**Kick-off: gap bed engine lathe**

Repair shops and heavy jobbing shops ask us for a manual lathe for long shafts that also takes an occasional short, large part. They buy one machine for decades of mixed work. We plan 120 a year at a middle price: cost matters, but not ahead of stiffness.

**Work**
- Diameter: 560 mm over the bed, 320 mm over the cross slide, 700 mm in the gap.
- Shafts: 2.7 m between centres, up to 1,000 kg. Those of 25 to 110 mm diameter need support midway.
- Up to 250 kg held in the chuck alone; 80 mm bar through the spindle.

**Cutting**
- 20 to 1,600 rpm, no speed more than half as fast again as the one below.
- A 10 kN roughing cut on 300 mm diameter; 7 kN feed force.
- Feeds of 0.1 to 2.5 mm a turn. UNC threads of 4 to 24 an inch, and coarse metric pitches of 1 to 5 mm.

**Fits**
- Customers' chucks have D1-11 camlock backs, their tailstock tools Morse 5 shanks (150 mm of travel), and their tool posts 22 mm T-slot bolts.
- Supply: 400 V three-phase, fused at 40 A.

**Site**
- Floor space 5.5 x 1.7 m with doors shut; floors up to 15 mm out of level; cranes lift 4.5 t.
- Chips, coolant and daily use by different operators.

**Safety**
- The empty chuck stops from top speed within 6 s, and also when power fails. A knock on a control must not start it.

**Making it**
We have the usual machine-tool works: turning, milling, grinding, gear cutting, heat treatment, sheet metal, welding, painting and assembly. Foundries, forges, moulders, stampers, electronics houses and bearing and motor dealers supply us.

**Design reasoning**

## What the work asks of the machine

A 10 kN cut on 300 mm diameter needs 10 × 0.15 = 1.5 kN m at the spindle. At about 70 rpm that is 11 kW, so I take a 15 kW, 1,460 rpm motor, which gives 98 N m. Half of a 1,000 kg shaft puts 4.9 kN on the tailstock centre.

The cross slide sets the centre height. Saddle, slide and swivel pad stack up to 137 mm, and 160 mm of work radius brings that to 297. I set the axis 315 mm above the flat ways.

## Large work, slow speeds: what loses

| Choice | Alternative at the brief's limits | Why it loses |
|---|---|---|
| Lift-out gap block | Straight bed, axis at least 350 mm up | Tool and tailstock stand 35 mm higher along the whole bed, for a few jobs |
| Fixed-speed motor and gears | Inverter and one reduction: 1,500/98 = 15:1 | Only 97 rpm at rated motor speed; it still needs gear ranges |
| Two 4:1 reductions | One 16:1 pair, 18 and 288 teeth of module 4 | A wheel 1,152 mm across |

## Twenty-one speeds without a hot headstock

A 3 × 3 gearbox sits in the head pedestal, away from the spindle. Five V-belts carry its output up to the headstock, where two reductions give 1:1, 1:4 and 1:16. The 27 combinations overlap and leave 21 useful speeds, from 17.7 to 1,825 rpm. The largest step is 1.33.

The belts are the price of this layout. At the box's slowest 283 rpm they run at 3.1 m/s and pull 15,000/3.1 = 4.8 kN, nearly 1 kN each. A jockey tensions them, and spherical roller bearings reach into both pulleys.

At 71 rpm the spindle gets 98 × 20.7 × 0.9 = 1.8 kN m. The 18-tooth pinion then carries 450 N m/0.036 m = 12.5 kN. Over a 42 mm face that is 12,500/(42 × 4 × 0.3) = 250 MPa at the tooth root, which calls for case-hardened steel. A horn on one shift fork bars the first reduction unless the second is in.

## An 80 mm bar through the spindle

The bore is 90 mm. A taper roller bearing of 140 mm bore carries the nose and leaves over 22 mm of spindle wall there. A second taper roller bearing takes the tail, and a ball bearing stands between them.

## Feeding and threading from one train

Reversing gears, change gears and a nine-step feed box drive either the feed rod or a leadscrew of four threads an inch. In the apron a worm drive moves the carriage 0.95 mm per turn of the rod, and half nuts close on the leadscrew. A pin between the two lever shafts lets only one engage.

Loose wheels cover the other threads. A 127-tooth wheel makes metric pitches exact. They hang inside the end guard, on the door and on the pedestal.

A brass shear pin protects the leadscrew, and a ball clutch the feed rod.

## Starting on purpose, stopping at once

A button starts the motor, which idles. The control rod works an electromagnetic clutch and a spring-set brake. Starting the spindle with the rod takes two movements, first against the running direction and then with it, within 2 s. One movement stops it. A jog key also closes the clutch while it is held, with the rod in neutral. Without power the springs apply the brake.

## Keeping 4.5 m straight on a poor floor

The bed is one casting, 4,510 × 420 mm and 340 mm deep below its flat ways, with diagonal ribs and chip windows. The carriage and the tailstock each have their own vee and flat, so the tailstock base passes between the saddle's wings. Four pedestals stand on ten levelling screws with 18 mm of lift.

To save floor, the motor lies under the bed, the cabinet behind the headstock and the coolant tank under and behind the pan.

## Materials and processes at 120 a year

| Pieces | Material | Process, and what it asks |
|---|---|---|
| Bed, gap block, saddle | Cast iron GJL-300 | Sand cast, milled; bed and block ways hardened and ground, saddle ways scraped |
| Pedestals, headstock, feed box, apron, tailstock | Cast iron | Sand cast: draft, rounded cores, bosses to machine |
| Spindle, main gearbox shafts, quill | 42CrMo4 | Turned; bearing seats and tapers ground |
| Sliding gears | 16MnCr5 | Hobbed, pointed, case-hardened; gaps for the hob's run-out |
| Change wheels, leadscrew, feed rod | C45 | Turned, then hobbed, threaded or keywayed |
| Screw nuts, half nuts, wormwheel | Bronze CuSn12 | Turned or milled, threaded or toothed |
| Pan | Mild steel S235 | Laser-cut, folded, welded in two lengths |
| Guards, cabinet, tank | Steel DC01 | Laser-cut, folded, welded |
| Gearbox and feed shaft caps, brake flange | Cast iron | Turned from continuously cast bar; no patterns |

Bought: motor, clutch, brake, bearings, belts, seals, coolant pump, apron oil pump, live centre, electrical devices and fasteners.

## Order of assembly

1. Build the gearbox in the head pedestal and flange on the motor.
2. Weld the pan, join it to the other pedestals, and add bed, gap block and racks.
3. Bolt down the headstock and fill it from the lowest shafts up; the spindle enters from the chuck end.
4. Fit feed box, saddle and apron, then pass the three long shafts in from the tail end.
5. Add slides, tailstock and steady.
6. Fit pulleys, change gears, cabinet and wiring, then jockey, belts and guards.
7. Add tank and chuck; fill with oil and run every speed.

## Check against the brief

| Target | Verdict |
|---|---|
| 560 mm over bed | Met as swing: 630. Above about 550 the work cannot pass over the saddle's wings, so the tool reaches only its end |
| 320 mm over cross slide | Met: 356 over the swivel pad |
| 700 mm in gap | Met: about 780 over the two dowels that stay in the bed; 830 with them driven out |
| 2.7 m between centres | Met: 3.2 m from spindle mouth to live centre, or 2.9 with the steady parked, less the head centre |
| 1,000 kg between centres | Quill: 4.9 kN × 0.305 m = 1.5 kN m, about 25 MPa fully out. Live centre and bed sag to be tested |
| 250 kg in chuck | To be tested |
| Support for 25 to 110 mm | Met: steady takes 20 to 130. It parks behind the tailstock and has to be set on the bed ahead of it for use |
| 80 mm bar | Met: 90 mm bore |
| 20 to 1,600 rpm, steps to 1.5 | Met: 17.7 to 1,825, 1.33 |
| 10 kN on 300 mm | Torque met: 1.8 against 1.5 kN m; stiffness to be tested |
| 7 kN feed | To be tested; the clutch should slip near 11 kN |
| Feeds, threads | Met: 0.08 to 3.08 mm; every listed thread, many with a change of wheels |
| D1-11, Morse 5, T-slot 22 | Met; quill travels 180 mm, about 160 with a tanged shank |
| 40 A supply | Met in running: about 30 A in all. The motor's direct start on these fuses is to be tested |
| Stop in 6 s | To be tested. The chuck alone needs 2.3 kg m² × 191 rad/s / 144 N m = 3.1 s; with gears and pulleys I expect under 5 |
| A knock must not start it | Met at the rod, by the two-movement start. Missed at the jog key: while the motor idles, a knock on it turns the spindle for as long as it is pressed. Before release the key needs a collar that stands higher than its cap, so that only a fingertip can press it |
| Stop when power fails | Met by the spring-set brake; time as above |
| 5.5 x 1.7 m | Met: 4.91 x 1.47 with tailstock and top slide at their extremes |
| 15 mm floor error | Met: 18 |
| Chips and coolant | Not shown. Pan, saddle wipers, splash shield and tank strainer are drawn; a wet roughing trial has to show what gets past them, and the chuck guard has to catch the spray there |
| Different operators | Not shown. Plates give speeds and feeds; operators new to the lathe have to try the levers and the two-movement start |
| 4.5 t | Estimated 3.4 to 3.8 t, to be weighed |
| Decades of mixed work | Not shown: lives of bearings, gears and belts have to be worked out for a typical mix of jobs |
| Middle price | Not costed; castings, shop hours and bought parts have to be priced at 120 a year before release |

Weak spots:
- Below 71 rpm the motor's rated torque gives up to 98 × 82.6 × 0.9 = 7.3 kN m, four times the spindle's rating. Only the operator limits it, and an overload can break teeth or tear work from the jaws. Before release the first reduction needs an overload clutch that holds the spindle to 1.8 kN m; its room in the headstock has to be worked out.
- There is no chuck guard and no tool post. Before release the lathe needs a hinged guard over the chuck, with a switch that stops the spindle; how it clears large work in the gap has to be worked out.
- With the gap block out, the carriage cannot cross the gap.

The model still lacks the jog key's collar, the overload clutch and the chuck guard with its switch.

design.py (build123d, millimetres) builds the pieces and their assembly, and ends with product, the parts list, where each made piece names the folder of its shop programs. Its other words: bodies: what moves as one, the first standing still; joins: how the copies of a body hold; joints: a tree, each at 0 in the pose drawn; stops: copies that meet at the end of a range; loops: pins that close a linkage; couples: gears, screws, belts and cables; followers: pushed along until they touch; springs: their two ends; order: each copy with the way it comes from, and how far; show: about six seconds of the product at work; along: threaded on before the wire is fixed; in_place: wound, tied or threaded where it sits; yearly: how many are made in a year; spec: the ratings, loads, sizes and flows of such a product; turn: leaves its place by turning; drives: what moves each axis; tools: tool points with their payload; harnesses: wires and cables with their ends, holds and runs, cut to length; fills: oil, gas, sand, potting or vacuum in a vessel, not drawn; tolerances: datums, sizes and fits that matter, by piece. Part 1 of 11:

FILE: design.py
from functools import cache
from math import acos, asin, atan2, copysign, cos, degrees, dist, hypot, inf, pi, radians, sin, sqrt, tan
from typing import NamedTuple

from build123d import *


# ---------------------------------------------------------------- main sizes
AXIS_Z, CENTRE_HEIGHT = 1200, 315
WAY_Z = AXIS_Z - CENTRE_HEIGHT
HEAD_LENGTH, HEAD_HALF, HEAD_TOP, HEAD_SLOPE = 640, 330, 1382, 6
BED_LENGTH, BED_HALF, BED_DEPTH, BED_SIDE, BED_SLOT, LIP = 4510, 210, 340, 180, 75, 35
BED_FOOT, BED_FLANGE = WAY_Z - BED_DEPTH, -282
CARRIAGE_VEE, TAIL_VEE = (-175, 28, 24), (105, 20, 16)  # y, half width, height
GAP, GAP_DEPTH = (660, 1010), 100  # swing 830 in the gap
BED_RIB_X, BED_BAY = GAP[1] + 30, 345  # start and pitch of the diagonal ribs
CARRIAGE_X, COMPOUND_Y, TAIL_X, STEADY_X, SUPPORT_X, STOP_X = 1820, -170, 2800, 4485, 3090, 2380
CARRIAGE_RANGE, CROSS_RANGE, TOP_RANGE = (-790, 1951), (-185, 180), (-115, 35)
TAIL_RANGE, QUILL_RANGE, SET_OVER, JAW_RANGE, FINGER_TRAVEL = (-952, 1275), (-165, 15), 8, (-70, 100), 126
SUPPORT_RANGE, STOP_RANGE, STEADY_RANGE, DOOR_SWING, END_DOOR_SWING = (0, 1281), (-11, 1940), (-1966, 150), 120, 180

# ---------------------------------------------------------------- standards
PITCH = {4: 0.7, 5: 0.8, 6: 1, 8: 1.25, 10: 1.5, 12: 1.75, 16: 2, 20: 2.5, 24: 3}
CORE = {4: 3.3, 5: 4.2, 6: 5, 8: 6.8, 10: 8.5, 12: 10.2, 16: 14, 20: 17.5, 24: 21}
CLEAR = {4: 4.5, 5: 5.5, 6: 6.6, 8: 9, 10: 11, 12: 13.5, 16: 17.5, 20: 22}
HEAD_D = {4: 7, 5: 8.5, 6: 10, 8: 13, 10: 16, 12: 18, 16: 24, 20: 30}  # ISO 4762 heads, and hexagons across flats from M6
KEYS = {17: (5, 5, 3), 22: (6, 6, 3.5), 30: (8, 7, 4), 38: (10, 8, 5), 44: (12, 8, 5), 130: (32, 18, 11)}  # DIN 6885: width, height, seat
BIG_SPLINE, SMALL_SPLINE, CLUTCH_SPLINE = (1.25, 32), (1, 23), (1.25, 23)  # involute splines: module, teeth
SPLINE_ANGLE, SPLINE_SHIFT, SPLINE_PLAY = 25, -0.05, 0.1
CHANGE_SPLINE, PULLEY_SPLINE = (16, 20, 4), (28, 34, 7)  # ISO 14, six straight-sided splines: root, tip, width
SPLINE_FIT, FLANK_FIT = 0.04, 0.1  # play on the root that centres, and across a spline
POINT_CUTTER, POINT_OUT, POINT_ANGLE = 3.6, 0.6, 118  # the cone that points sliding teeth: its width, and its axis outside the pitch circle, in modules
LOW_END, HIGH_END, BOTH_ENDS = (-1,), (1,), (-1, 1)
BEARINGS = {6004: (20, 42, 12), 6207: (35, 72, 17), 22207: (35, 72, 23), 6024: (120, 180, 28), 32024: (120, 180, 38), 32028: (140, 210, 45), 51104: (20, 35, 10), 51106: (30, 47, 11)}
TAPER_BEARINGS = (32024, 32028)
BACKLASH, DOVETAIL, RUN, TIGHT = 0.2, 55, 0.05, 0.03  # RUN comes off a running shaft, TIGHT goes onto a pressed one
SEAT, DOWEL = 0.015, 0.02  # interference of a bearing's rings, and how far a dowel's hole is reamed under size
DRIVEN, BUSH_TIGHT = 0.06, 0.08  # interference of a seat that takes bending or is not ground, and of the large bronze bushes
END_FLOAT, SLIP = 0.4, 0.01  # a cap stops short of its bearing, whose outer ring slides in an H7 bore; SLIP comes off a seat that is pushed together by hand
SMALL_BUSH = (20, 24, 20)  # oil-filled sintered bronze, ISO 2795: bore, outside, length
E_CLIP = (12, 23, 1.3)  # DIN 6799: groove, outside, thickness
LOCK_NUTS = {6: (36, 45, 10.5), 24: (138, 155, 26), 26: (149, 165, 28)}  # face, outside, width: KMFE 6, 24 and 26
BALL_D, BALL_SEAT = 5, 4  # a plunger's ball rides out of its drilled seat at 90 N
BALL_RISE, RAIL_VEE = sqrt(BALL_D**2 - BALL_SEAT**2) / 2, 1.2
HANDLE_ROOT, HANDLE_SEAT, SPEED_ROOT, HANDLE_ROD = 12, 13, 16, 14  # each handle stands in a close socket, and bears 200 N
HANDLE_SPOT = (14, 33)  # the drill starts on a spot face in the range hub's cone: diameter, distance from the axis
DRAFT, FILLET, GASKET, THICK_WASHER = 1, 6, 0.5, 12.8
NOSE_D, NOSE_ANGLE, NOSE_HEIGHT, NOSE_FLANGE, STUD_CIRCLE, STUD_D = 196.869, 7.125, 17.5, 298, 235, 30.2  # camlock D1-11
MORSE_D, MORSE_TAPER, MORSE_LENGTH = 44.399, 1 / 19.002, 129.5  # Morse 5
TANG_SLOT = (16.2, 125, 182)  # DIN 228: width, and both ends from the socket's mouth
SOCKET_D, SOCKET_LENGTH = 100, 200  # metric taper 100, 1:20, in the spindle
G_HALF, G_THREE_QUARTER, G_PITCH = 20.96, 26.44, 1.814  # pipe threads


def front(z):
    """The y of the head end's sloping front at the height z."""
    return -HEAD_HALF - (HEAD_TOP - z) * tan(radians(HEAD_SLOPE))


def on_front(x, z, out=0):
    return Pos(x, front(z), z) * Rot(90 - HEAD_SLOPE, 0, 0) * Pos(0, 0, out)


# ---------------------------------------------------------------- features, used inside BuildPart
# Outlines and places are (y, z) for the axis "X", (x, z) for "Y" and (x, y) for "Z"; a third number rounds that corner.
ADD, CUT, KEEP = Mode.ADD, Mode.SUBTRACT, Mode.INTERSECT
CENTRE = [(0, 0)]
WAYS = {"X": (1, 0, 0), "Y": (0, 1, 0), "Z": (0, 0, 1)}


def plane_at(axis, at):
    return {"X": Plane.YZ.offset(at), "Y": Plane.XZ.offset(-at), "Z": Plane.XY.offset(at)}[axis]


def polar(radius, angle, centre=(0, 0)):
    return centre[0] + radius * cos(radians(angle)), centre[1] + radius * sin(radians(angle))


def heading(a, b):
    return degrees(atan2(b[1] - a[1], b[0] - a[0]))


def meet(a, from_a, b, from_b, side):
    """The place of a shaft that has these centre distances from two others."""
    span = dist(a, b)
    return polar(from_a, heading(a, b) + side * degrees(acos((from_a**2 + span**2 - from_b**2) / (2 * from_a * span))), a)


def circle_of(d, count, start=0, centre=(0, 0)):
    return [polar(d / 2, start + 360 * k / count, centre) for k in range(count)]


def grid(us, vs):
    return [(u, v) for u in us for v in vs]


def both_sides(half):
    return [*half, *[(-p[0], *p[1:]) for p in reversed(half)]]


def outline(points):
    if sum(a[0] * b[1] - a[1] * b[0] for a, b in zip(points, [*points[1:], points[0]])) < 0:
        points = points[::-1]
    with BuildSketch(mode=Mode.PRIVATE) as sketch:
        Polygon(*[p[:2] for p in points], align=None)
        for radius in sorted({p[2] for p in points if len(p) > 2 and p[2]}):
            fillet([v for v in sketch.vertices() if any(p[2:] == (radius,) and dist(p[:2], (v.X, v.Y)) < 1e-4 for p in points)], radius)
    return sketch.sketch


def pad(sketch, axis, a, b, mode=ADD):
    extrude(plane_at(axis, min(a, b)) * sketch, abs(b - a), dir=WAYS[axis], mode=mode)


def prism(axis, a, b, points, mode=ADD):
    pad(outline(points), axis, a, b, mode)


def block(x0, x1, y0, y1, z0, z1, mode=ADD, r=0, axis="Z"):
    """A block whose edges along the axis have the radius r."""
    (a, b), (u0, u1), (v0, v1) = {"X": ((x0, x1), (y0, y1), (z0, z1)), "Y": ((y0, y1), (x0, x1), (z0, z1)), "Z": ((z0, z1), (x0, x1), (y0, y1))}[axis]
    prism(axis, a, b, oblong(u0, u1, v0, v1, r), mode)


def drafted(sketch, axis, a, b, mode=ADD):
    """A cast shape that narrows from its parting at a toward b."""
    extrude(plane_at(axis, a) * sketch, (a - b if axis == "Y" else b - a), taper=DRAFT, mode=mode)


def oblong(u0, u1, v0, v1, r):
    return [(u0, v0, r), (u1, v0, r), (u1, v1, r), (u0, v1, r)]


def cored(axis, a, b, points):
    """A cast room, with fillets round both end walls."""
    room = extrude(plane_at(axis, min(a, b)) * outline(points), abs(b - a), dir=WAYS[axis], mode=Mode.PRIVATE).solid()
    add(room.fillet(FILLET, room.faces().filter_by(plane_at(axis, 0)).edges()), mode=CUT)


def bosses(axis, a, b, d, places=CENTRE, mode=ADD):
    pad(discs(d, places), axis, a, b, mode)


def holes(axis, a, b, d, places=CENTRE):
    bosses(axis, a, b, d, places, CUT)


def tapped(axis, face, to, size, places=CENTRE):
    """Blind threads from a face; the core hole runs three pitches further."""
    deep, way = abs(to - face), Vector(WAYS[axis]) * (to - face)
    with BuildPart(mode=Mode.PRIVATE) as hole:
        stepped(0, (size, deep), (CORE[size], deep + 3 * PITCH[size]), edge=0)
    add([Plane(plane_at(axis, face).from_local_coords(place), z_dir=way) * hole.part for place in places], mode=CUT)


def slot(width, points):
    with BuildSketch(mode=Mode.PRIVATE) as sketch:
        for p, q in zip(points, points[1:]):
            with Locations(((p[0] + q[0]) / 2, (p[1] + q[1]) / 2)):
                SlotCenterToCenter(dist(p, q), width, rotation=heading(p, q))
    return sketch.sketch


def link(axis, a, b, width, points, mode=ADD):
    """A bar or slot with round ends along a row of points."""
    pad(slot(width, points), axis, a, b, mode)


def arc_of(width, radius, start, end):
    with BuildSketch(mode=Mode.PRIVATE) as sketch:
        SlotArc(Edge.make_three_point_arc(*[polar(radius, angle) for angle in (start, (start + end) / 2, end)]), width)
    return sketch.sketch


def arc_slot(axis, a, b, width, radius, start, end, mode=CUT):
    pad(arc_of(width, radius, start, end), axis, a, b, mode)


def blended(radius, *shapes):
    """Flat shapes as one sketch, with its corners rounded."""
    with BuildSketch(mode=Mode.PRIVATE) as sketch:
        add(shapes)
        ways = lambda v: [e.tangent_at(Vector(v)) for e in sketch.edges() if v in e.vertices()]
        fillet([v for v in sketch.vertices() if ways(v)[0].cross(ways(v)[-1]).length > 0.01], radius)
    return sketch.sketch


def discs(d, places=CENTRE):
    with BuildSketch(mode=Mode.PRIVATE) as sketch:
        with Locations(*places):
            Circle(d / 2)
    return sketch.sketch


def turned(profile, mode=ADD, at=Location()):
    """A profile of (radius, z), revolved about Z."""
    revolve(at * (Plane.XZ * outline(profile)), Axis.Z.located(at), mode=mode)


def stepped(start, *steps, bore=0, edge=0.5, mode=ADD, at=Location()):
    """A round piece along Z; each step is (diameter, z of its end), and both ends are chamfered."""
    points, z = [], start
    for d, end in steps:
        points += [(d / 2, z), (d / 2, end)]
        z = end
    if edge:
        first, last = points[0][0], points[-1][0]
        points = [(first - edge, start), (first, start + edge), *points[1:-1], (last, z - edge), (last - edge, z)]
    turned([(bore / 2, start), *points, (bore / 2, z)], mode, at)


def radial(angle, z=0, aside=0):
    """A place whose Z points outward from the Z axis."""
    return Rot(0, 0, angle) * Pos(0, aside, z) * Rot(0, 90, 0)


def cross_hole(d, r0, r1, z, angle=0, aside=0):
    stepped(r0, (d, r1), edge=0, mode=CUT, at=radial(angle, z, aside))


def flat(r, z0, z1, angle):
    prism("Z", z0, z1, [polar(aside, angle + 90, polar(out, angle)) for out, aside in ((r, -2 * r), (2 * r, -2 * r), (2 * r, 2 * r), (r, 2 * r))], CUT)


def hexagon(z0, z1, flats, mode=ADD):
    prism("Z", z0, z1, circle_of(flats / cos(radians(30)), 6), mode)


def ticks(d, z0, z1, count):
    """Engraved divisions round a dial."""
    holes("Z", z0, z1, 1.5, circle_of(d + 1, count))


def index_line(d, angle):
    """The section of the line that a scale is read against."""
    return [polar(d / 2 - 0.3, angle), *[polar(aside, angle + 90, polar(d / 2 + 1.7, angle)) for aside in (-1.5, 1.5)]]


def index_mark(y, z):
    """The mark that a dial is read against, on the rim next to it."""
    holes("Z", z - LINES[1], z, GRAVER, [(0, y + INDEX_OUT)])


def scale_lines(count):
    """Angle and length of each line of a scale; each fifth and each tenth is longer."""
    return [(360 * k / count, LINES[(k % 5 == 0) + (k % 10 == 0)]) for k in range(count)]


def scale_marks(d, z, count):
    r = (d + GRAVER) / 2 - ENGRAVED
    add([Rot(0, 0, angle) * Pos(r, 0, z) * Solid.make_cylinder(GRAVER / 2, length) for angle, length in scale_lines(count)], mode=CUT)


def folded(axis, a, b, path, t, radius=None):
    """Sheet of thickness t, bent at a radius of t unless one is given; it lies to the left of the path."""
    ways, r = [heading(p, q) for p, q in zip(path, path[1:])], radius or t
    near, far = [path[0]], [polar(t, ways[0] + 90, path[0])]
    for p, before, after in zip(path[1:], ways, ways[1:]):
        turn = (after - before + 180) % 360 - 180
        near.append((*p, r + t if turn > 0 else r))
        far.append((*polar(t / cos(radians(turn / 2)), before + turn / 2 + 90, p), r if turn > 0 else r + t))
    prism(axis, a, b, [*near, path[-1], polar(t, ways[-1] + 90, path[-1]), *far[::-1]])


def tray(width, height, depth, t):
    """A panel on z = 0 with its four edges folded up."""
    w, h = width / 2, height / 2
    folded("Y", -h + 2.5 * t, h - 2.5 * t, [(-w, depth), (-w, 0), (w, 0), (w, depth)], t)
    folded("X", -w + 2.5 * t, w - 2.5 * t, [(-h, depth), (-h, 0), (h, 0), (h, depth)], t)


def bent_rod(d, points, radius, wall=0):
    with BuildLine(mode=Mode.PRIVATE) as path:
        FilletPolyline(*points, radius=radius)
    with BuildSketch(Plane(points[0], z_dir=Vector(points[1]) - Vector(points[0])), mode=Mode.PRIVATE) as section:
        Circle(d / 2)
        if wall:
            Circle(d / 2 - wall, mode=CUT)
    sweep(section.sketch, path.wire())


def tooth_arcs(side, root, count, phase):
    """One tooth and the floor of the next gap, from the points (radius, angle) of one flank."""
    tooth = [*[(r, -a) for r, a in side], (side[-1][0], 0), *side[::-1], (root, pi / count), (side[0][0], 2 * pi / count - side[0][1])]
    points = [polar(r, phase + degrees(a)) for r, a in tooth]
    return [Edge.make_three_point_arc(*points[k:k + 3]) for k in range(0, len(points) - 1, 2)]


def toothed(side, root, count, phase=0):
    return Face(Wire([arc for k in range(count) for arc in tooth_arcs(side, root, count, phase + 360 * k / count)]))


def gear_flank(module, count, backlash=BACKLASH, flank=20):
    """An involute flank with the root that a hob leaves, and the root's radius."""
    pitch, angle = module * count / 2, radians(flank)
    base, tip, deep = pitch * cos(angle), pitch + module, 1.25 * module
    half = (pi * module / 2 - backlash) / (2 * pitch)
    corner = half * pitch + deep * tan(angle)
    roll = min(deep / tan(angle), sqrt(max(base**2 - (pitch - deep) ** 2, 0)) if deep > pitch * sin(angle) ** 2 else inf)
    root = [(hypot(pitch - deep, s), (corner + s) / pitch - atan2(s, pitch - deep)) for s in (0, 0.65 * roll, roll)]
    involute = lambda r: (r, half + tan(angle) - angle - tan(acos(base / r)) + acos(base / r))
    side = [*root, involute(0.55 * root[-1][0] + 0.45 * tip), involute(tip)]
    return side, pitch - deep


def gear_outline(module, count, phase, backlash=BACKLASH, flank=20):
    """One tooth points along phase."""
    return toothed(*gear_flank(module, count, backlash, flank), count, phase)


def pointed_tooth(module, count, z0, z1, gap, ends):
    """One tooth on its sector of the wheel. At an end that slides into mesh, a cone sunk into the gap on either side points it."""
    flanks, r = tooth_arcs(*gear_flank(module, count), count, gap + 180 / count), POINT_CUTTER * module / 2
    sector = Face(Wire([*flanks, Edge.make_line(flanks[-1] @ 1, (0, 0)), Edge.make_line((0, 0), flanks[0] @ 0)]))
    with BuildPart(mode=Mode.PRIVATE) as tooth:
        pad(sector, "Z", z0, z1)
        for way in ends:
            with Locations((0, 0, z1 if way > 0 else z0)), PolarLocations(module * (count / 2 + POINT_OUT), 2, gap, 720 / count):
                Cone(r, 0, r / tan(radians(POINT_ANGLE / 2)), rotation=(90 + 90 * way, 0, 0), align=(Align.CENTER, Align.CENTER, Align.MIN), mode=CUT)
    return tooth.part


def patterned(sector, count, bore):
    """The whole rim, from the skin of one sector."""
    inner = lambda shape: any(hypot(v.X, v.Y) < 1e-4 for v in shape.vertices())
    all_round = lambda shapes: [Rot(0, 0, 360 * k / count) * shape for shape in shapes if not inner(shape) for k in range(count)]
    sides = sector.faces().filter_by(Plane.XY)
    mouths = [Wire.make_circle(bore / 2, plane_at("Z", side.center().Z)) for side in sides]
    cheeks = [Face(Wire(all_round(side.edges())), [mouth]) for side, mouth in zip(sides, mouths)]
    wall = Face.extrude(mouths[0].edge(), (0, 0, sides[1].center().Z - sides[0].center().Z))
    return Solid(Shell([*all_round(sector.faces()), *cheeks, wall]))


def pointed_rim(module, count, z0, z1, ends, bore, tooth=0, gap=None):
    """A rim on a hub of the diameter bore, with a tooth or a gap toward the given angle; the ends that slide into mesh are pointed."""
    return patterned(pointed_tooth(module, count, z0, z1, tooth - 180 / count if gap is None else gap, ends), count, bore)


def teeth(module, count, z0, z1, tooth=0, gap=None, openings=()):
    """A toothed disc, with a tooth or a gap toward the given angle; openings are the sketches of its holes."""
    rim = gear_outline(module, count, tooth if gap is None else gap + 180 / count)
    pad(Face(rim.outer_wire(), [wire for sketch in openings for wire in sketch.wires()]) if openings else rim, "Z", z0, z1)


def spline_outline(size, hub=False):
    """The section of a hobbed shaft, or of the broached hole that it slides in."""
    module, count = size
    pitch, angle, deep = module * count / 2, radians(SPLINE_ANGLE), (1.25 - SPLINE_SHIFT) * module
    base, half = pitch * cos(angle), (module * (pi / 2 + 2 * SPLINE_SHIFT * tan(angle)) - SPLINE_PLAY * (not hub)) / (2 * pitch)
    if hub:
        root, foot, tip = pitch - module / 2, pitch - module / 2, pitch + 1.1 * module
    else:
        root, foot, tip = pitch - deep, hypot(pitch - deep, deep / tan(angle)), pitch + (1 + SPLINE_SHIFT) * module
    side = [(r, half + tan(angle) - angle - tan(acos(base / r)) + acos(base / r)) for r in (foot, (foot + tip) / 2, tip)]
    return toothed(side, root, count)


def splines(size, z0, z1, mode=ADD):
    pad(spline_outline(size, mode == CUT), "Z", z0, z1, mode)


def straight_splines(size, shaft=False):
    """The section of an ISO 14 hub, or of its shaft; it centres on the root."""
    root, tip, width = size
    with BuildSketch(mode=Mode.PRIVATE) as sketch:
        with PolarLocations(0, 3, angular_range=180):
            Rectangle(tip + 2, width - FLANK_FIT * shaft)
        Circle((tip - RUN if shaft else tip + 0.2) / 2, mode=KEEP)
        Circle((root - SPLINE_FIT * shaft) / 2)
    return sketch.sketch


def splined_end(size, z0, z1):
    pad(discs(size[1] + 4) - straight_splines(size, shaft=True), "Z", z0, z1, CUT)


def splined_bore(size, z0, z1):
    pad(straight_splines(size), "Z", z0, z1, CUT)


def key_size(d):
    return next(size for most, size in KEYS.items() if d <= most)


def keyed_bore(d, z0, z1):
    width, height, deep = key_size(d)
    holes("Z", z0, z1, d)
    block(0, d / 2 + height - deep + 0.3, -width / 2, width / 2, z0, z1, CUT)


def keyseat(d, z0, z1, play=0):
    width, _, deep = key_size(d)
    link("X", d / 2 - deep, d / 2 + 1, width + play, [(0, z0 + width / 2), (0, z1 - width / 2)], CUT)


def ring_groove(d, z):
    """For an O-ring with a cord of 2, squeezed by a sixth."""
    stepped(z - 1.35, (d + 2, z + 1.35), bore=d - 3.3, edge=0, mode=CUT)


def dogs(d, z0, z1, start=0):
    """Cuts three gaps across an end face, which leaves three clutch dogs."""
    for k in range(3):
        prism("Z", z0, z1, [polar(r, start + 120 * k + a) for r, a in ((3, -34), (d, -34), (d, 34), (3, 34))], CUT)


def dovetail(half, z0, z1, gib=0):
    """A 55 degree dovetail that is 2 x half wide at its top, with room for a gib on the plus side."""
    neck = half - (z1 - z0) / tan(radians(DOVETAIL))
    return [(-neck, z0), (neck + gib, z0), (half + gib, z1), (-half, z1)]


def vee(way, clear=0):
    """A 90 degree way, or with clear the groove that rides on it."""
    y, half, high = way
    return [(y - half, 0), (y + half, 0), (y + half - high - clear, high + clear), (y - half + high + clear, high + clear)]


def along_x(x, place=(0, 0), spin=0):
    """Puts a piece's Z along +x; spin turns its X from +y toward +z."""
    return Pos(x, *place) * Plane.YZ.location * Rot(0, 0, spin)


def to_front(y, place=(0, 0), spin=0):
    """Puts a piece's Z toward the operator; spin turns its X from +x toward +z."""
    return Pos(place[0], y, place[1]) * Plane.XZ.location * Rot(0, 0, spin)


FLIP = Rot(180, 0, 0)


def to_left(x, place=(0, 0), spin=0):
    return along_x(x, place, spin) * FLIP


def to_rear(y, place=(0, 0), spin=0):
    return to_front(y, place, spin) * FLIP


def key_at(d, z):
    return Pos(d / 2 - key_size(d)[2], 0, z)


# ---------------------------------------------------------------- places of the modules
FLOOR, BED, HEAD = Pos(0, 0, 0), Pos(0, 0, WAY_Z), Pos(0, 0, AXIS_Z)
CARRIAGE, TAIL, STEADY = Pos(CARRIAGE_X, 0, WAY_Z), Pos(TAIL_X, 0, AXIS_Z), Pos(STEADY_X, 0, AXIS_Z)

# Base, from the floor
PEDESTAL_X, TAIL_PEDESTAL_X, PEDESTAL_HALF, FOOT_HEIGHT, SOLE, BAR_HOLE = (1655, 3142), 4322, 390, 130, 30, (-119, 273)
PAN_Z, PAN_HEIGHT, PAN_LENGTH, PAN_FRONT, PAN_REAR, PAN_SHEET = 372, 129, 3889, -405, 470, 3
PAN_X, PAN_SEAM, PAN_WALL_SCREWS = HEAD_LENGTH + PAN_SHEET, 1850, grid((100, 180), (60,))
DRAIN_X, DRAIN_Y = (3355, 4085), (160, 440)  # the pan's only opening lies over the tank
NECK, NECK_GAP, COLLAR_HEIGHT, NECK_SEAL = (183, BED_HALF + 4, 14), 3, 25, (4, 6)  # a pedestal's neck: half length, half width, corner
PAN_SCREWS, PAN_RESTS = grid((*PEDESTAL_X, TAIL_PEDESTAL_X), (-300, 300)), grid((-300, 250), (PAN_Z - 5,))  # its head end lies on two dowels
BED_BOLTS = [*grid([x + s for x in (*PEDESTAL_X, TAIL_PEDESTAL_X - 60) for s in (-90, 90)], (-194, 194)), (100, 194), (540, 194)]
BED_INNER_BOLTS, BOLT_BOSS = grid((100, 540), (-50,)), 36
HEAD_JACKS, MID_JACKS, TAIL_JACKS = [(72, -418), (510, -418), (72, 360), (510, 360)], grid((0,), (-340, 340)), grid((100,), (-352, 352))
JACK_D, JACK_LENGTH, JACK_HEAD = 24, 60, (30, 12)  # 18 of lift; the head's flats and height
LEG_JACKS = [(x + u, y) for x, jacks in ((PEDESTAL_X[0], MID_JACKS), (PEDESTAL_X[1], MID_JACKS), (TAIL_PEDESTAL_X, TAIL_JACKS)) for u, y in jacks]
GAP_SCREWS, GAP_DOWELS = grid((GAP[0] + 50, GAP[1] - 50), (-50, 50)), [(GAP[0] + 110, -50), (GAP[1] - 110, 50)]
RACK_MODULE, RACK_TEETH, GAP_RACK_TEETH, RACK_LINE, RACK_WIDTH, RACK_SEAT = 3, 120, 36, -91, 25, 11.5
RACK_PITCH = pi * RACK_MODULE
RACK_X, GAP_RACK_X = [GAP[1] + k * RACK_TEETH * RACK_PITCH for k in range(3)], GAP[1] - GAP_RACK_TEETH * RACK_PITCH
RACK_HOLES, GAP_RACK_HOLES = grid((100, 410, 720, 1030), (20,)), grid((60, 280), (20,))
RACK_PINS, GAP_RACK_PINS = grid((255, 875), (20,)), grid((120, 220), (20,))  # dowels take the feed force
RACK_SCREWS, RACK_DOWELS = ([(start + x, RACK_LINE + z) for start in RACK_X for x, z in places] for places in (RACK_HOLES, RACK_PINS))
GAP_RACK_SCREWS, GAP_RACK_DOWELS = ([(GAP_RACK_X + x, RACK_LINE + z) for x, z in places] for places in (GAP_RACK_HOLES, GAP_RACK_PINS))

# Nine-speed gearbox in the head pedestal, from the floor: 1460 rpm x (35/55, 40/50, 45/45) x (21/69, 35/55, 50/40)
SPEED_MODULE, SPEED_CENTRES, SPEED_FACE, SPEED_GAP, SPEED_THROW = 3, 135, 22, 23, 46
SPEED_STEP = SPEED_FACE + SPEED_GAP + SPEED_THROW
MOTOR_AXIS = (30, 190)
LAY_AXIS = polar(SPEED_CENTRES, 90, MOTOR_AXIS)
OUTPUT_AXIS = polar(SPEED_CENTRES, 0, LAY_AXIS)
SPEED_AXES = [MOTOR_AXIS, LAY_AXIS, OUTPUT_AXIS]
FINE_X, COARSE_X, SPEED_SPAN, CAP_SPIGOT, CAP_FLANGE = 345, 137, (25, 457), 8, 10
ROLLER_X, PULLEY_HUB = -46, 75  # a spherical roller bearing reaches into each pulley, and takes the belts' pull of 8 kN
ROLLER_END, HOUSING_SPIGOT, HOUSING_FLANGE, HOUSING_NOSE, HOUSING_HOLES = ROLLER_X + BEARINGS[22207][2], 85, 12, 57, circle_of(112, 4, 45)
MOTOR_BOLTS, BIG_CAP_HOLES, SMALL_CAP_HOLES, BRAKE_HOLES = circle_of(300, 4, 45), circle_of(87, 4, 45), circle_of(57, 4, 45), circle_of(140, 3)
GEARBOX_SCREWS = [*grid((15, 467, 629), (60, 215, 375, 530)), *grid((165, 315), (60, 530))]
PULLEY_X, PULLEY_D, PULLEY_WIDTH, BELTS = -135, 215, 101, [12.5 + 19 * k for k in range(5)]  # SPB, 208 at the datum line
PULLEY_SEAT, PULLEY_SPACER, BEARING_SPACER = PULLEY_X + PULLEY_HUB + 3, ROLLER_X - PULLEY_X - PULLEY_HUB, PULLEY_WIDTH - 2 * BEARINGS[6207][2]
CLUTCH_X, BRAKE_X, GEARBOX_PLUGS, GEARBOX_GLASS = 530, -14, [(240, 92), (240, 480)], (380, 150)
CLUTCH_ROOM, BRAKE_SEAT, BRUSH_AT = (483, 618), (BRAKE_X - 80, BRAKE_X - 2), (CLUTCH_X + 62, MOTOR_AXIS[1])
BRAKE_D, BRAKE_LENGTH, BRAKE_BORE = 160, 90, 32  # its 180 N m stop the chuck from 1825 rpm in under 5 s, and from 930 rpm in 1.5 s

# Headstock, from the spindle axis: (45/45, 18/72) x (45/45, 18/72) gives 1:1, 1:4 and 1:16
BACK_ANGLE, CHUCK_ANGLE = 10, 17
BACK_AXIS = polar(180, BACK_ANGLE)
PULLEY_AXIS = polar(135, 270, BACK_AXIS)
BELT_TOP = (PULLEY_AXIS[0], PULLEY_AXIS[1] + AXIS_Z)
BELT_SPAN, BELT_ANGLE = dist(OUTPUT_AXIS, BELT_TOP), heading(OUTPUT_AXIS, BELT_TOP)
# The jockey runs on the rear strand, which is slack in forward turning. Its travel makes the belts' path 40 shorter to put them on, and up to 45 longer to tension them
JOCKEY_D, JOCKEY_UP, JOCKEY_PUSH, JOCKEY_TRAVEL, JOCKEY_PLATE, JOCKEY_HALF = 280, 270, 119, (-85, 47), 20, 45
JOCKEY_BOLTS, JOCKEY_EAR, JOCKEY_FOOT = grid((-300,), (-18, 28)), (-195, 78), 60  # a tee bolt in the ear draws the plate forward
JOCKEY_ASIDE = (PULLEY_D + JOCKEY_D) / 2 - JOCKEY_PUSH
JOCKEY_AXIS = polar(JOCKEY_ASIDE, BELT_ANGLE - 90, polar(JOCKEY_UP, BELT_ANGLE, OUTPUT_AXIS))
TENSIONER_AT, TENSIONER_SIZE, TENSION_X, TENSIONER_SCREWS, TENSIONER_SEAT = (40, JOCKEY_AXIS[1] + JOCKEY_EAR[1]), (30, 60, 26), -14, grid((0,), (-19, 19)), 14
TAKE_OFF_AXIS = (-84, -112)
TAKE_OFF_ANGLE = heading((0, 0), TAKE_OFF_AXIS)
REVERSE_AXIS = meet((0, 0), 110, TAKE_OFF_AXIS, 90, 1)
REVERSE_ANGLE = heading((0, 0), REVERSE_AXIS)
REVERSE_IDLER, REVERSE_ROOM = (80, 126), (44, 162)  # the idler runs on two 6004, between spacers
HEAD_SPAN, HEAD_ROOMS, HEAD_WALL, LID_Z, HEAD_FLOOR = (188, 615), [(24, 162), (190, 616)], 20, 164, -270
BACK_ROLLER_X = 588  # a spherical roller bearing stands close beside the bull gear's pinion
WEB_X, WEB_THICK, NEEDLE_BEARING, SLEEVE_SCREW = 361, 26, (58, 72, 22), 17  # a cross wall bears the back shaft between its clusters, on an RNA 4910; its race is a sleeve on the splines
WEB_SCREW_ANGLE = 125  # a set screw keeps the outer ring from creeping
HORN_AT, HORN_LENGTH = (32, -1.5), 180  # the first fork's horn bars the first reduction without the second, so the back shaft never takes the slow spindle's torque
HIGH_GEAR_X, BULL_GEAR_X, SPINDLE_HUB, SPINDLE_KEY = 384, 480, 168, (398, 578)
HEAD_BOLTS = [(209, -105), (500, -105), (70, 140), (455, 140)]  # a long key reaches each past the gears, and their heads are bedded in sealant
HEAD_SPOT_FACE = 37
LID_SCREWS = grid((25, 220, 420, 615), (-320, 320))
NOSE_X, FLANGE_X, SPINDLE_BORE, CAM_X, CAM_ASIDE = 728, 665, 90, 700, 22
SPINDLE_TAIL, SPINDLE_NUT = 104, LOCK_NUTS[24][2]
STUDS, REAR_CAP_HOLES = circle_of(STUD_CIRCLE, 6, 15), circle_of(204, 4, 15)
FRONT_CAP_HOLES = circle_of(STUD_CIRCLE, 6, 15 + CHUCK_ANGLE)
FRONT_REGISTER, REAR_REGISTER, REGISTER_DEPTH = 220, 190, 3  # bored in line with the bearings' seats, these centre the labyrinth caps
CAM_ANGLES, JAW_ANGLES = [15 + 60 * k for k in range(6)], [90 * k for k in range(4)]
CAM_SCREWS = [radial(angle + 90, CAM_X, -137) for angle in CAM_ANGLES]
CHUCK_D, CHUCK_WIDTH, JAW_SCREW_Z, THRUST_R, THRUST_D, JAW_NECK = 406, 110, 68, 152, 28, 20
SPINDLE = HEAD * along_x(0, spin=CHUCK_ANGLE)
CHUCK = SPINDLE * Pos(0, 0, NOSE_X)
HEAD_GLASSES, HEAD_DRAIN, FILLER = [(264, 27, -350), (575, -185, -372)], (320, -268), (100, 200)
STUD_LOCK, STUD_TIP, STUD_ADJUST, LIFTING_EYES = -20, 40, 4, grid((12, HEAD_LENGTH - 12), (0,))
# A cam is tight 135 degrees from its release. Its lobe then bears at 45 degrees in the stud's notch, and has 0.5 of draw left
CAM_THROW, CAM_LOBE, CAM_TURNED, CAM_PILOT, STUD_NOTCH, CAM_BITE = polar(1.25, -45), 25.4, 45, 26, 32, 0.02
NOTCH_AT = polar((STUD_NOTCH - CAM_LOBE) / 2 + CAM_BITE, 45, (CAM_ASIDE, CAM_X - NOSE_X - hypot(*CAM_THROW)))
NOSE_DRAW = 0.08  # the chuck's taper grips this far before the faces meet
SPEED_PLATE_AT, RATING_PLATE_AT, FEED_PLATE_AT = (210, 1136), (88, 1059), (316, 784)
FRONT_PANEL, PANEL_SHEET, LEVER_BOSS, RANGE_BOSS, GLASS_BOSS = (56, 632, -232, 161), 1.5, 50, 94, 42
PANEL_SCREWS = grid((64, 215, 420, 624), (FRONT_PANEL[2] + 8, FRONT_PANEL[3] - 8))
LID_THICK = HEAD_TOP - AXIS_Z - LID_Z

# Headstock oil, from the spindle axis: 0.6 cm3 for each turn of the pulley shaft, 0.17 to 1.1 l/min, of which each spindle bearing and the pulley's get a sixth
CAM_D, CAM_LIFT, PLUNGER_D, PLUNGER_LENGTH, PUMP_SPRING = 56, 1.5, 16, 45, (12, 1.4, 40)  # the spring: outside, wire, fitted length
HEAD_PUMP_X, HEAD_PUMP_SPAN, HEAD_PUMP_HALF, HEAD_PUMP_PORTS, HEAD_PUMP_SCREWS = 110, (40, 122), 18, grid((0,), (83, 106)), grid((-17, 17), (70,))
HEAD_PUMP_AT, PUMP_LEDGE = (HEAD_PUMP_X, PULLEY_AXIS[0]), PULLEY_AXIS[1] - HEAD_PUMP_HALF
MANIFOLD_AT, MANIFOLD_Z, MANIFOLD_HEIGHT, MANIFOLD_SEAT = (180, BACK_AXIS[0]), 105, 24, 8
MANIFOLD_PORTS, MANIFOLD_SCREWS, MANIFOLD_SPAN = grid((0,), (-40, -20, 0, 20, 40)), grid((-11,), (-55, 53)), (-65, 60)
PIPE_D, PIPE_WALL, PIPE_BEND, PIPE_Z, UNION_SEAT, VALVE_SEAT = 6, 1, 12, 158, 6, 20
SUCTION_D, SUCTION_STUD, SUCTION_BEND, METERING_BORE, DRIP_D, OIL_CAM_SPAN = 12, 16, 24, 1.5, 0.8, (-10, 24)
PUMP_THREADS = ((SUCTION_STUD, 1.5), (10, 1))
FRONT_OIL_WAY, REAR_OIL_WAY, SIGHT_OIL_WAY, STRAINER_AT = (591.5, 0, 116), (38, 0, 103), (HEAD_GLASSES[0][0], -306, 44), (HEAD_PUMP_X, 112, -215)
PULLEY_OIL_WAY, TUNNEL_WEIR = (34, PULLEY_AXIS[0], PULLEY_AXIS[1] + 44), (54, 39)  # the weir (bore, x) keeps the pulley bearing's lowest rollers half in oil
DRIP_HOLES, REAR_DRIP, FRONT_RETURN, REAR_RETURN = (219, 331, WEB_X, 402, 561), 132, polar(116, 255), polar(98, 255)

# Feed train, from the flat ways: 64/48 x 24/96 x (28/56, 42/42, 56/28) x (36/48, 42/42, 48/36)
SCREW_AXIS, ROD_AXIS, CONTROL_AXIS, LEAD = (-275, -73), (-275, -157), (-275, -230), 6.35
FEED_MODULE, FEED_FACE, FEED_GAP, FEED_THROW, DOUBLER_X, PITCH_X = 2, 14, 16, 30, 110, 352
FEED_STEP = FEED_FACE + FEED_GAP + FEED_THROW
FEED_HUB = 23  # hubs and spacers fill the lay shaft between its bearings
FEED_TOP, FEED_BOTTOM, FEED_COVER = 5, -317, 12
FEED_BOLTS, FEED_COVER_SCREWS, FEED_GLASS = [(260, -25), (585, -25), (60, -275), (570, -275)], grid((13, 220, 460, 627), (-4, -308)), (265, -233, -412)
FEED_ROOMS, FEED_DOWELS, COUPLING_RING = [(25, 200), (240, 440), (480, 604)], [(60, -50), (520, -60)], 638  # both dowels lie above the oil
BOLT_SEAL, SCREW_GROWTH = (20.5, 1.6), 2  # O-rings seal the feed box to the bed round its lower bolts, whose holes are blind; the leadscrew's coupling floats by this much, or 45 K
# In each room a loose wheel dips in the oil and carries it up to the gears: x, its teeth, the teeth of its mate
OIL_WHEELS, OIL_AXIS = [(DOUBLER_X + FEED_STEP, 36, 42), (PITCH_X + FEED_STEP, 36, 42), (493, 28, 50)], polar(78, 230, ROD_AXIS)
OIL_CLIPS = [x + aside for x, _, _ in OIL_WHEELS for aside in (-FEED_FACE / 2 - 1.5, FEED_FACE / 2 + 0.2)]
TAKE_OFF_END = (TAKE_OFF_AXIS[0], TAKE_OFF_AXIS[1] + CENTRE_HEIGHT)
QUADRANT_SLOT = (-41, -9)  # the clamp bolt stands clear of the idler in every train
CHANGE_AXIS, CHANGE_X, QUADRANT_X, QUADRANT_CLAMP = meet(SCREW_AXIS, 216, TAKE_OFF_END, 144, -1), -51, -27, polar(150, -30, SCREW_AXIS)
QUADRANT_PLATE, QUADRANT_REACH, QUADRANT_ARC = 15, dist(SCREW_AXIS, CHANGE_AXIS), dist(SCREW_AXIS, QUADRANT_CLAMP)
CHANGE_ANGLE = heading(SCREW_AXIS, CHANGE_AXIS)
# Change gears, of which the loose ones hang inside the end door and behind it; cross feeds are half the long ones
#   24/96, as fitted: 0.08 to 0.58 mm a turn; 32, 24, 18, 16, 12, 9, 8, 6 and 4.5 threads an inch
#   64/48: 0.43 to 3.08 mm a turn      72/48: 4, 3, 2, 1.5 and 1 an inch
#   24/92: 23 and 11.5      24/88: 22, 11 and 5.5      24/84: 28, 14 and 7      48/84: 3.5
#   24/80: 20, 10 and 5      24/78: 26 and 13      24/76: 19
#   24/165 x 60/96, with the pinion outside its collars: 88, 66, 44, 33 and 22 an inch
#   Metric pitches, likewise with a driver/127 x 60/96:
#   64: 1, 2 and 4 mm      72: 1.5, 3, 4.5, 6 and 8      80: 1.25, 2.5 and 5      84: 1.75, 3.5 and 7
LOOSE_GEARS, FINE_PAIR, CHANGE_FACE, CHANGE_WIDTH = (72, 64, 48), (165, 60), 20, 20.8
COLLAR_PAIR, PEG_LENGTH = 2 * CHANGE_WIDTH, 3 * CHANGE_WIDTH
FINE_SEAT, FINE_FACE, PEG_FLANGE, DOOR_PEGS = 36, 14, 2.5, [(-193, 1013), (-72, 792), (-130, 440)]
METRIC_TEETH, PEG_STEM = 127, 15
WALL_PEGS = {(-340, 215): (92, 88, 84), (-190, 385): (80, 78, 76)}  # on the pedestal, with the wheels that each holds
TAKE_OFF_BUSH, TAKE_OFF_BUSH_X = 28, (162, 8)  # a lip seal stands outside the second
TAKE_OFF_X, FINE_SHOULDER = CHANGE_X - COLLAR_PAIR, (CHANGE_FACE + FINE_FACE) / 2 - COLLAR_PAIR
SOCKET_X, SHEAR_X, BRACKET_X, BRACKET_LENGTH = 652, 672, 4418, 92
SOCKET_RELIEF = 0.5  # leadscrew and feed rod seat on their shoulders, and their ends stand clear
# Overload clutch: three balls, sprung with 60 N each, drive the feed rod and ride out at 4 N m, or 11 kN on the carriage
RELEASE_ANGLES, RELEASE_BODY_R, RELEASE_BALL_R = (60, 180, 300), 14.1, (28 - RUN) / 2 + BALL_RISE
BRACKET_SCREWS, SWITCH_HOLES = grid((25, 67), (-115, -195)), grid((-24, 24), (0,))
CONTROL_ANGLE, CONTROL_SWING, HEAD_CONTROL_X, APRON_CONTROL_X = 148, 12, 680, 231
CONTROL_KNEE, CONTROL_REACH, CONTROL_DROOP, DRAG_AXIS, FEED_PLUGS = (0, -85), 232, 189, (-208, -130), [(-340, -285), (-345, -32)]
CONTROL_FOOT = 14.5  # from the rod's axis to the pressed end of a handle
# The drag rod bottoms in a socket on the apron, which so pushes the rod support along. Two balls in the rod's groove pull it back
# with up to 220 N, and let go when the support meets its stop pin at mid-span
DRAG_LENGTH, DRAG_GROOVE, CATCH_LIFT, DRAG_BORE = 340, 15, 1.2, 10.5
DRAG_SEAT, SUPPORT_STOP = SUPPORT_X + SUPPORT_RANGE[1] - DRAG_LENGTH - CARRIAGE_X - CARRIAGE_RANGE[1], (SUPPORT_X - 20, -267)
CONTROL_BEND = [(0, 0, CONTROL_REACH), (0, *polar(-CONTROL_KNEE[1] - CONTROL_FOOT, CONTROL_DROOP - 180, (0, CONTROL_REACH)))]
# Three balls in the flange of the first hub hold forward, neutral and reverse with 8 N m, and a dowel ends the swing
LATCH_R, LATCH_ANGLES, LATCH_STOP, LATCH_X = 33, (0, 90, 180), 270, HEAD_LENGTH + 0.3

# Carriage, from the flat ways under the middle of the cross slide
APRON_X, APRON_FRONT, APRON_TOP, APRON_BOTTOM, SADDLE_TOP, SADDLE_REAR = (-200, 317), -470, 20, -278, 80, 260
CROSS_HALF, CROSS_TOP, CROSS_AXIS, CROSS_LEAD, TOP_AXIS, TOP_LEAD = 113, 125, (0, 55), 6, (0, 95), 4
CROSS_THRUST = -APRON_FRONT - BEARINGS[51106][2]  # a ball bearing takes the thrust of the cut
DIAL_SEAT, DIAL_COLLAR, DIAL_SLEEVE, DIAL_RING, DIAL_FLOAT = 40, (46, 8), 15, 11.5, 0.1  # a dial is zeroed by hand: it turns on its sleeve against an O-ring's drag
DIVISIONS = {"apron": 191, "cross": 300, "top": 160, "quill": 100}  # of 0.25, 0.02, 0.025 and 0.05
GRAVER, ENGRAVED, LINES = 1.5, 0.06, (4, 5.5, 7)  # cutter, depth and lengths of the scales' lines, which come 0.6 wide
INDEX_OUT, QUILL_INDEX = 0.5, [(0, 45), (0, 58)]  # the cutter's axis stands this far outside a rim; the line on the tailstock's cap
# Under the dial of each slide's screw, the cut's thrust passes a ball bearing, the sleeve, and the crank's cross pin or end screw
DIAL_LENGTH = {"apron": 30, "cross": 37.8, "top": 25, "quill": 25}
CROSS_WAY, TOP_WAY, GIB = (75, SADDLE_TOP, 102), (42, 76, 92), 8
COMPOUND = CARRIAGE * Pos(0, COMPOUND_Y, CROSS_TOP)
APRON_MODULE, WHEEL_AXIS, NUT_AXIS, PUMP_AXIS, WORM_AXIS = 2.5, (-115, -153), (245, SCREW_AXIS[1]), (-129, -36), (-339, -205)
WORM_SPAN, WORM_R, WORMWHEEL_TEETH, WORMWHEEL_FACE = (50, 189.8), 20, 40, 20
PINION_AXIS = (WHEEL_AXIS[0] + sqrt(102.5**2 - 35**2), WHEEL_AXIS[1] + 35)
CLUTCH_AXIS = (PINION_AXIS[0] + sqrt(110**2 - 17**2), PINION_AXIS[1] - 17)
IDLER_AXIS = meet(CROSS_AXIS, 87.5, CLUTCH_AXIS, 125, -1)
NUT_OPEN, NUT_PIN, CLUTCH_THROW, CLUTCH_SWING, FEED_LATCH_Y = 12, 24, 7, 40, APRON_FRONT + 10
NUT_SWING = degrees(acos(NUT_PIN / (NUT_PIN + NUT_OPEN)))  # the nuts shut at the cam's dead centre, where the thread cannot force them open
NUT_CAM_Y, NUT_CAM_D, NUT_CAM_LENGTH = -315.5, 88, 121.5
APRON_SCREWS, APRON_SCREW_SEAT = grid((APRON_X[0] + 12, APRON_X[1] - 12), (-440, -335)), SADDLE_TOP - 13
REAR_KEEP_SCREWS, FRONT_KEEP_SCREWS, LOCK_SCREW = grid((-160, -15, 130, 275), (236,)), grid((-170, -25, 120), (-225,)), (357, -230)
BRACKET_HOLES, CROSS_NUT_SCREWS, CARRIER_HOLES = grid((-45, 45), (0,)), grid((0,), (-5, 25)), circle_of(76, 3, 90)
# The compound turns all round; its four bolts go with it in a circular T-slot 14, so their nuts stay beside the deck
SWIVEL_D, SWIVEL_PAD, SWIVEL_FLANGE, TEE_R, TEE_THROAT, TEE_ROOM, TEE_ENTRY = 222, 12, 30, 88, (14.2, 14), (25, 23), 32  # throat and head room: width, depth
TEE_ANGLES = (65, 115, 245, 295)
CROSS_GIB_SCREWS, TOP_GIB_SCREWS = grid((-260, -80, 100, 280), (91,)), grid((-70, 30, 130), (84,))
WIPERS, WIPER_HOLES = (APRON_X[0], 395), grid((CARRIAGE_VEE[0] - 22, CARRIAGE_VEE[0] + 22), (36,))
FLAT_WIPER_HOLES = grid((160, 195), (16,))
DIAL_AXIS, DIAL_SCREWS, DIAL_TRAVEL = (465, -334), grid((-375, -345), (-25,)), 6.3
DIAL_TEETH, ACME_FLANK, SCREW_PITCH_D, NUT_RELIEF = 32, 14.5, 44 - LEAD / 2, (21.4, 5)  # the relief at the half nuts' split: half width, depth
DIAL_MODULE, LEAD_ANGLE = 2, degrees(atan2(LEAD, pi * SCREW_PITCH_D))
SHIELD_X, SHIELD_WIDTH, SHIELD_Y, SHIELD_ARMS, ARM_FOOT_HOLES = -30, 750, 500, (-165, 280), (205, 240)
REAR_WING, TAP_PLACE = 65, (215, 215)
STOP_SCREWS = grid((-20, 20), (-228,))
END_STOP = (CARRIAGE_X + CARRIAGE_RANGE[0] + APRON_X[0] - HEAD_D[10] / 2, -46)  # a screw head behind the bed keeps the carriage from the chuck
CROSS_CRANK, WHEEL_ANGLE, FEED_HANDLE, NUT_HANDLE, PUMP_HANDLE = 305, 254, 289, 17, 141
WHEEL_RIM, WHEEL_DISH, WHEEL_GRIP, CLUTCH_Y, PUMP_Y, PUMP_SEAT = 106, 36, 102, -403, -340, -85
PUMP_SWING, PUMP_STOP_R = 30, 17
NUT_HANDLE_BEND, LEVER_NUT_BEND = [(0, 0, 135), (0, -105, 135)], [(13, 0, 0), (85, 0, 0), (115, 0, -16), (245, 0, -16)]
TOP_NUT_X, TOP_GRIPS, TOP_PLATE_HOLES = 122, [(-33, 0), (33, 0)], grid((-30, 30), (18,))
APRON_GLASS, APRON_PLUGS = (177, -186), [(183, -151), (244, -146), (106, -220), (183, -25)]  # worm, rack gear and cross feed gear dip at the level of the glass; the top plug is the filler
PINION_OILER = (-231, PINION_AXIS[1])  # the bronze bush behind the rack pinion is oiled from the apron's left end
WORM_BEVEL = 4  # both ends are bevelled to the root, so the thread runs out blunt
DRAIN_SPOT, DRAIN_SEAT = 30, APRON_BOTTOM + 1.5  # the drain plug seals on a spot face
APRON_DRAIN, ROD_TUBE = (-30, -400), (32, 1.5)  # the control rod passes through the oil in a tube
WAY_OIL, PUMP_PORT, PIPE_SEAT = (-165, 45), 7, 5  # the hand pump feeds the front way through the saddle
SUMP_PIPE = [(PUMP_AXIS[0] - aside, PUMP_Y, z) for aside, z in ((0, PUMP_SEAT - 40 + PIPE_SEAT), (0, -138), (22, -160), (22, -255))]
WAY_PIPE = [(PUMP_AXIS[0] - 7, PUMP_Y, PUMP_SEAT + PUMP_PORT), (WAY_OIL[0], PUMP_Y, PUMP_SEAT + PUMP_PORT), (WAY_OIL[0], PUMP_Y, APRON_TOP + 15)]
# A pin between flats on the two lever shafts lets only the feed or the half nuts be engaged
LOCK_Y, LOCK_D, LOCK_LIFT, LOCK_ANGLE, LOCK_LEDGE = -431, 8, 2.5, heading(NUT_AXIS, IDLER_AXIS), (128, 188, -70)
LOCK_LINE, LOCK_GUIDE_SCREWS = to_front(LOCK_Y, NUT_AXIS) * radial(LOCK_ANGLE), grid((140, 176), (-441,))
SADDLE_OILERS = [(x, CARRIAGE_VEE[0], SADDLE_TOP) for x in (WAY_OIL[0], 250)] + [(x, 180, REAR_WING) for x in (-130, 150)]
CROSS_OILERS, TOP_OILER, BARREL_OILERS, BRACKET_OILER = grid((-95, 95), (-20, 250)), (150, -54), grid((150, 330), (0,)), 39

# Tailstock and steady, from the spindle axis
BARREL, TAIL_JOINT, QUILL_D, QUILL_NOSE, QUILL_LENGTH, QUILL_LEAD, QUILL_KEY_X, QUILL_LOCK_X = 455, -170, 90, -35, 400, 5, 80, 60
QUILL_THRUST, EJECTOR_X, EJECTION = BARREL - 15 - BEARINGS[51106][2], QUILL_NOSE + QUILL_RANGE[1] + MORSE_LENGTH, 5
ECCENTRIC_AXIS, ECCENTRIC, EYE_X, TAIL_BOLT_X, SET_OVER_AT, TAIL_CAP_HOLES = (0, -143), 3, 205, 385, (270, -194), circle_of(112, 4, 45)
CLAMP_ANGLE, ECCENTRIC_LAG, QUILL_NUT_HOLES = 173, -68, circle_of(64, 3, 90)  # the eccentric clamps 15 degrees short of its top
CLAMP_Z, NUT_KEEPER = -CENTRE_HEIGHT - LIP, (TAIL_BOLT_X, 21)

BODY_BOLTS, WINDOW_ROOF, CROSS_TENON, EYE_LENGTH = grid((405,), (-50, 50)), -192, (74, 10), 256  # the tenon: half length, depth
TAIL_HOLES, CLAMP_HANDLE_X, STEADY_NUT_Z, STEADY_BOLT_X = (179, 366), 463, -200, -8
ECCENTRIC_AT = polar(ECCENTRIC, CLAMP_ANGLE + ECCENTRIC_LAG, ECCENTRIC_AXIS)
STEADY_SWING, LATCH_SWING, LEVER_NUT_SWING = 110, 115, 55
FINGER_ANGLES, STEADY_HINGE, STEADY_LATCH, STEADY_HALF, FINGER_LOCK_R = (90, 210, 330), (152, 0), (-140, -28), 30, 150

# Guards and electrics, from the floor
GUARD_X, GUARD_FOOT, SHEET = -163, 105, 2
GUARD_POSTS = [(-290, 1330), (290, 1330), (-360, 480), (300, 130)]
END_DOOR, END_DOOR_SIZE, DOOR_DEPTH, HINGE_OFF = (-45, 630), (560, 980), 16, 9
GUARD_BACK_SCREWS, GROMMET_AT, GROMMET_HOLE = grid((15,), (640, 810)), (490, 350), 32
GUARD_REAR, GUARD_STEP, GUARD_TAB_SCREWS = 535, 790, grid((14,), (255, 335))  # the guard steps out behind the jockey
CABINET_AT, CABINET_SIZE = (265, HEAD_HALF, 935), (650, 185, 700)
CABINET = Pos(*CABINET_AT)
CABINET_SCREWS, CABINET_DOOR, CABINET_FLANGE, CABINET_LIP = grid((-200, 255), (85, 395)), (600, 690), 52, 20
DOOR_SEAL, SEAL_GAP = (10, 6), 4  # the door's edges squeeze the foam by a third
STATION, STATION_SIZE = on_front(5, 1170), (100, 392, 42)
BUTTONS, STOP_BUTTON, STATION_SCREWS = [(-16, 157.5 - 63 * k) for k in range(6)], (24, -157.5), grid((36,), (-105, 175))
LAMP_AT, KEYS_AT = BUTTONS[2], BUTTONS[:2] + BUTTONS[4:] + BUTTONS[3:4]
SUPPLY_BOX_AT, SUPPLY_BOX_SIZE, SUPPLY_BOX_SCREWS = (835, -152, 32), (310, 256, 328), grid((-190, -60), (110, 280))
SUPPLY_BOX, SUPPLY_LID_Z, TRANSFORMER_HOLES = Pos(*SUPPLY_BOX_AT) * Rot(0, 0, 180), (50, 210), grid((-62, 62), (-45, 45))
CONDUIT_END, CABINET_DOOR_SCREW, ISOLATOR_AT = (-24, -440), 284, (144, 590)
PLATE_Y, RAIL_Z, RAIL_HOLES = 14, (140, 328, 533), (-218, 218)
DUCT_Z, DUCT_SPAN, DUCT_SIZE, RISER_X, DUCT_HOLES = (226, 432, 640), (-226, 226), (46, 80), -249, (-180, 180)
BOARD_AT, BOARD_SIZE, BOARD_HOLES, BOARD_LIFT, FUSE_AT = (160, RAIL_Z[1]), (100, 80, 1.6), grid((-44, 44), (-34, 34)), 15, (-18, 31)
TERMINAL_PITCH, TERMINAL_COUNT, GLAND_Y, COVER_Y = 8.2, 52, 41, HEAD_HALF + GASKET + 6
FIELD = {  # the cables that leave the cabinet: first terminal, gland, size of the cores, their nets
    "supply": (0, 40, 10, "L1 L2 L3 PE"),
    "motor": (7, 40, 10, "PE U V W"),
    "station": (12, 20, 0.75, "S11 STOP1 S21 STOP2 NEUTRAL REV 24S FWD HOLD PUMP 0V CLUTCH"),
    "door": (24, 20, 0.75, "STOP1 S12 STOP2 S22"),
    "rod": (29, 20, 0.5, "FWD REV RUN HOLD NEUTRAL ARM"),
    "brake": (35, 20, 0.75, "DC+ DC-"),
    "clutch": (39, 20, 0.75, "DC+ DC-"),
    "transformer": (42, 20, 1.5, "PE 4L1 4L2 24T 28T 0V"),
    "pump": (48, 20, 1.5, "PE PU PV PW"),
}
GLAND_X = {name: TERMINAL_PITCH * (first + (len(nets.split()) - TERMINAL_COUNT) / 2) for name, (first, _, _, nets) in FIELD.items()}
CABLE_BAR, CABLE_BAR_SCREWS, BOX_GLAND, BRIDGE = (-330, 450, 480, 505), grid((-250, 255), (492,)), (135, 298), (40, 15, 20, 1.5)
COVER_CABLES, COVER_TIE_Z, PAN_TIE_X, PAN_TIE_Z = ("supply", "clutch", "motor", "transformer", "pump"), 500, range(830, 3111, 380), 400
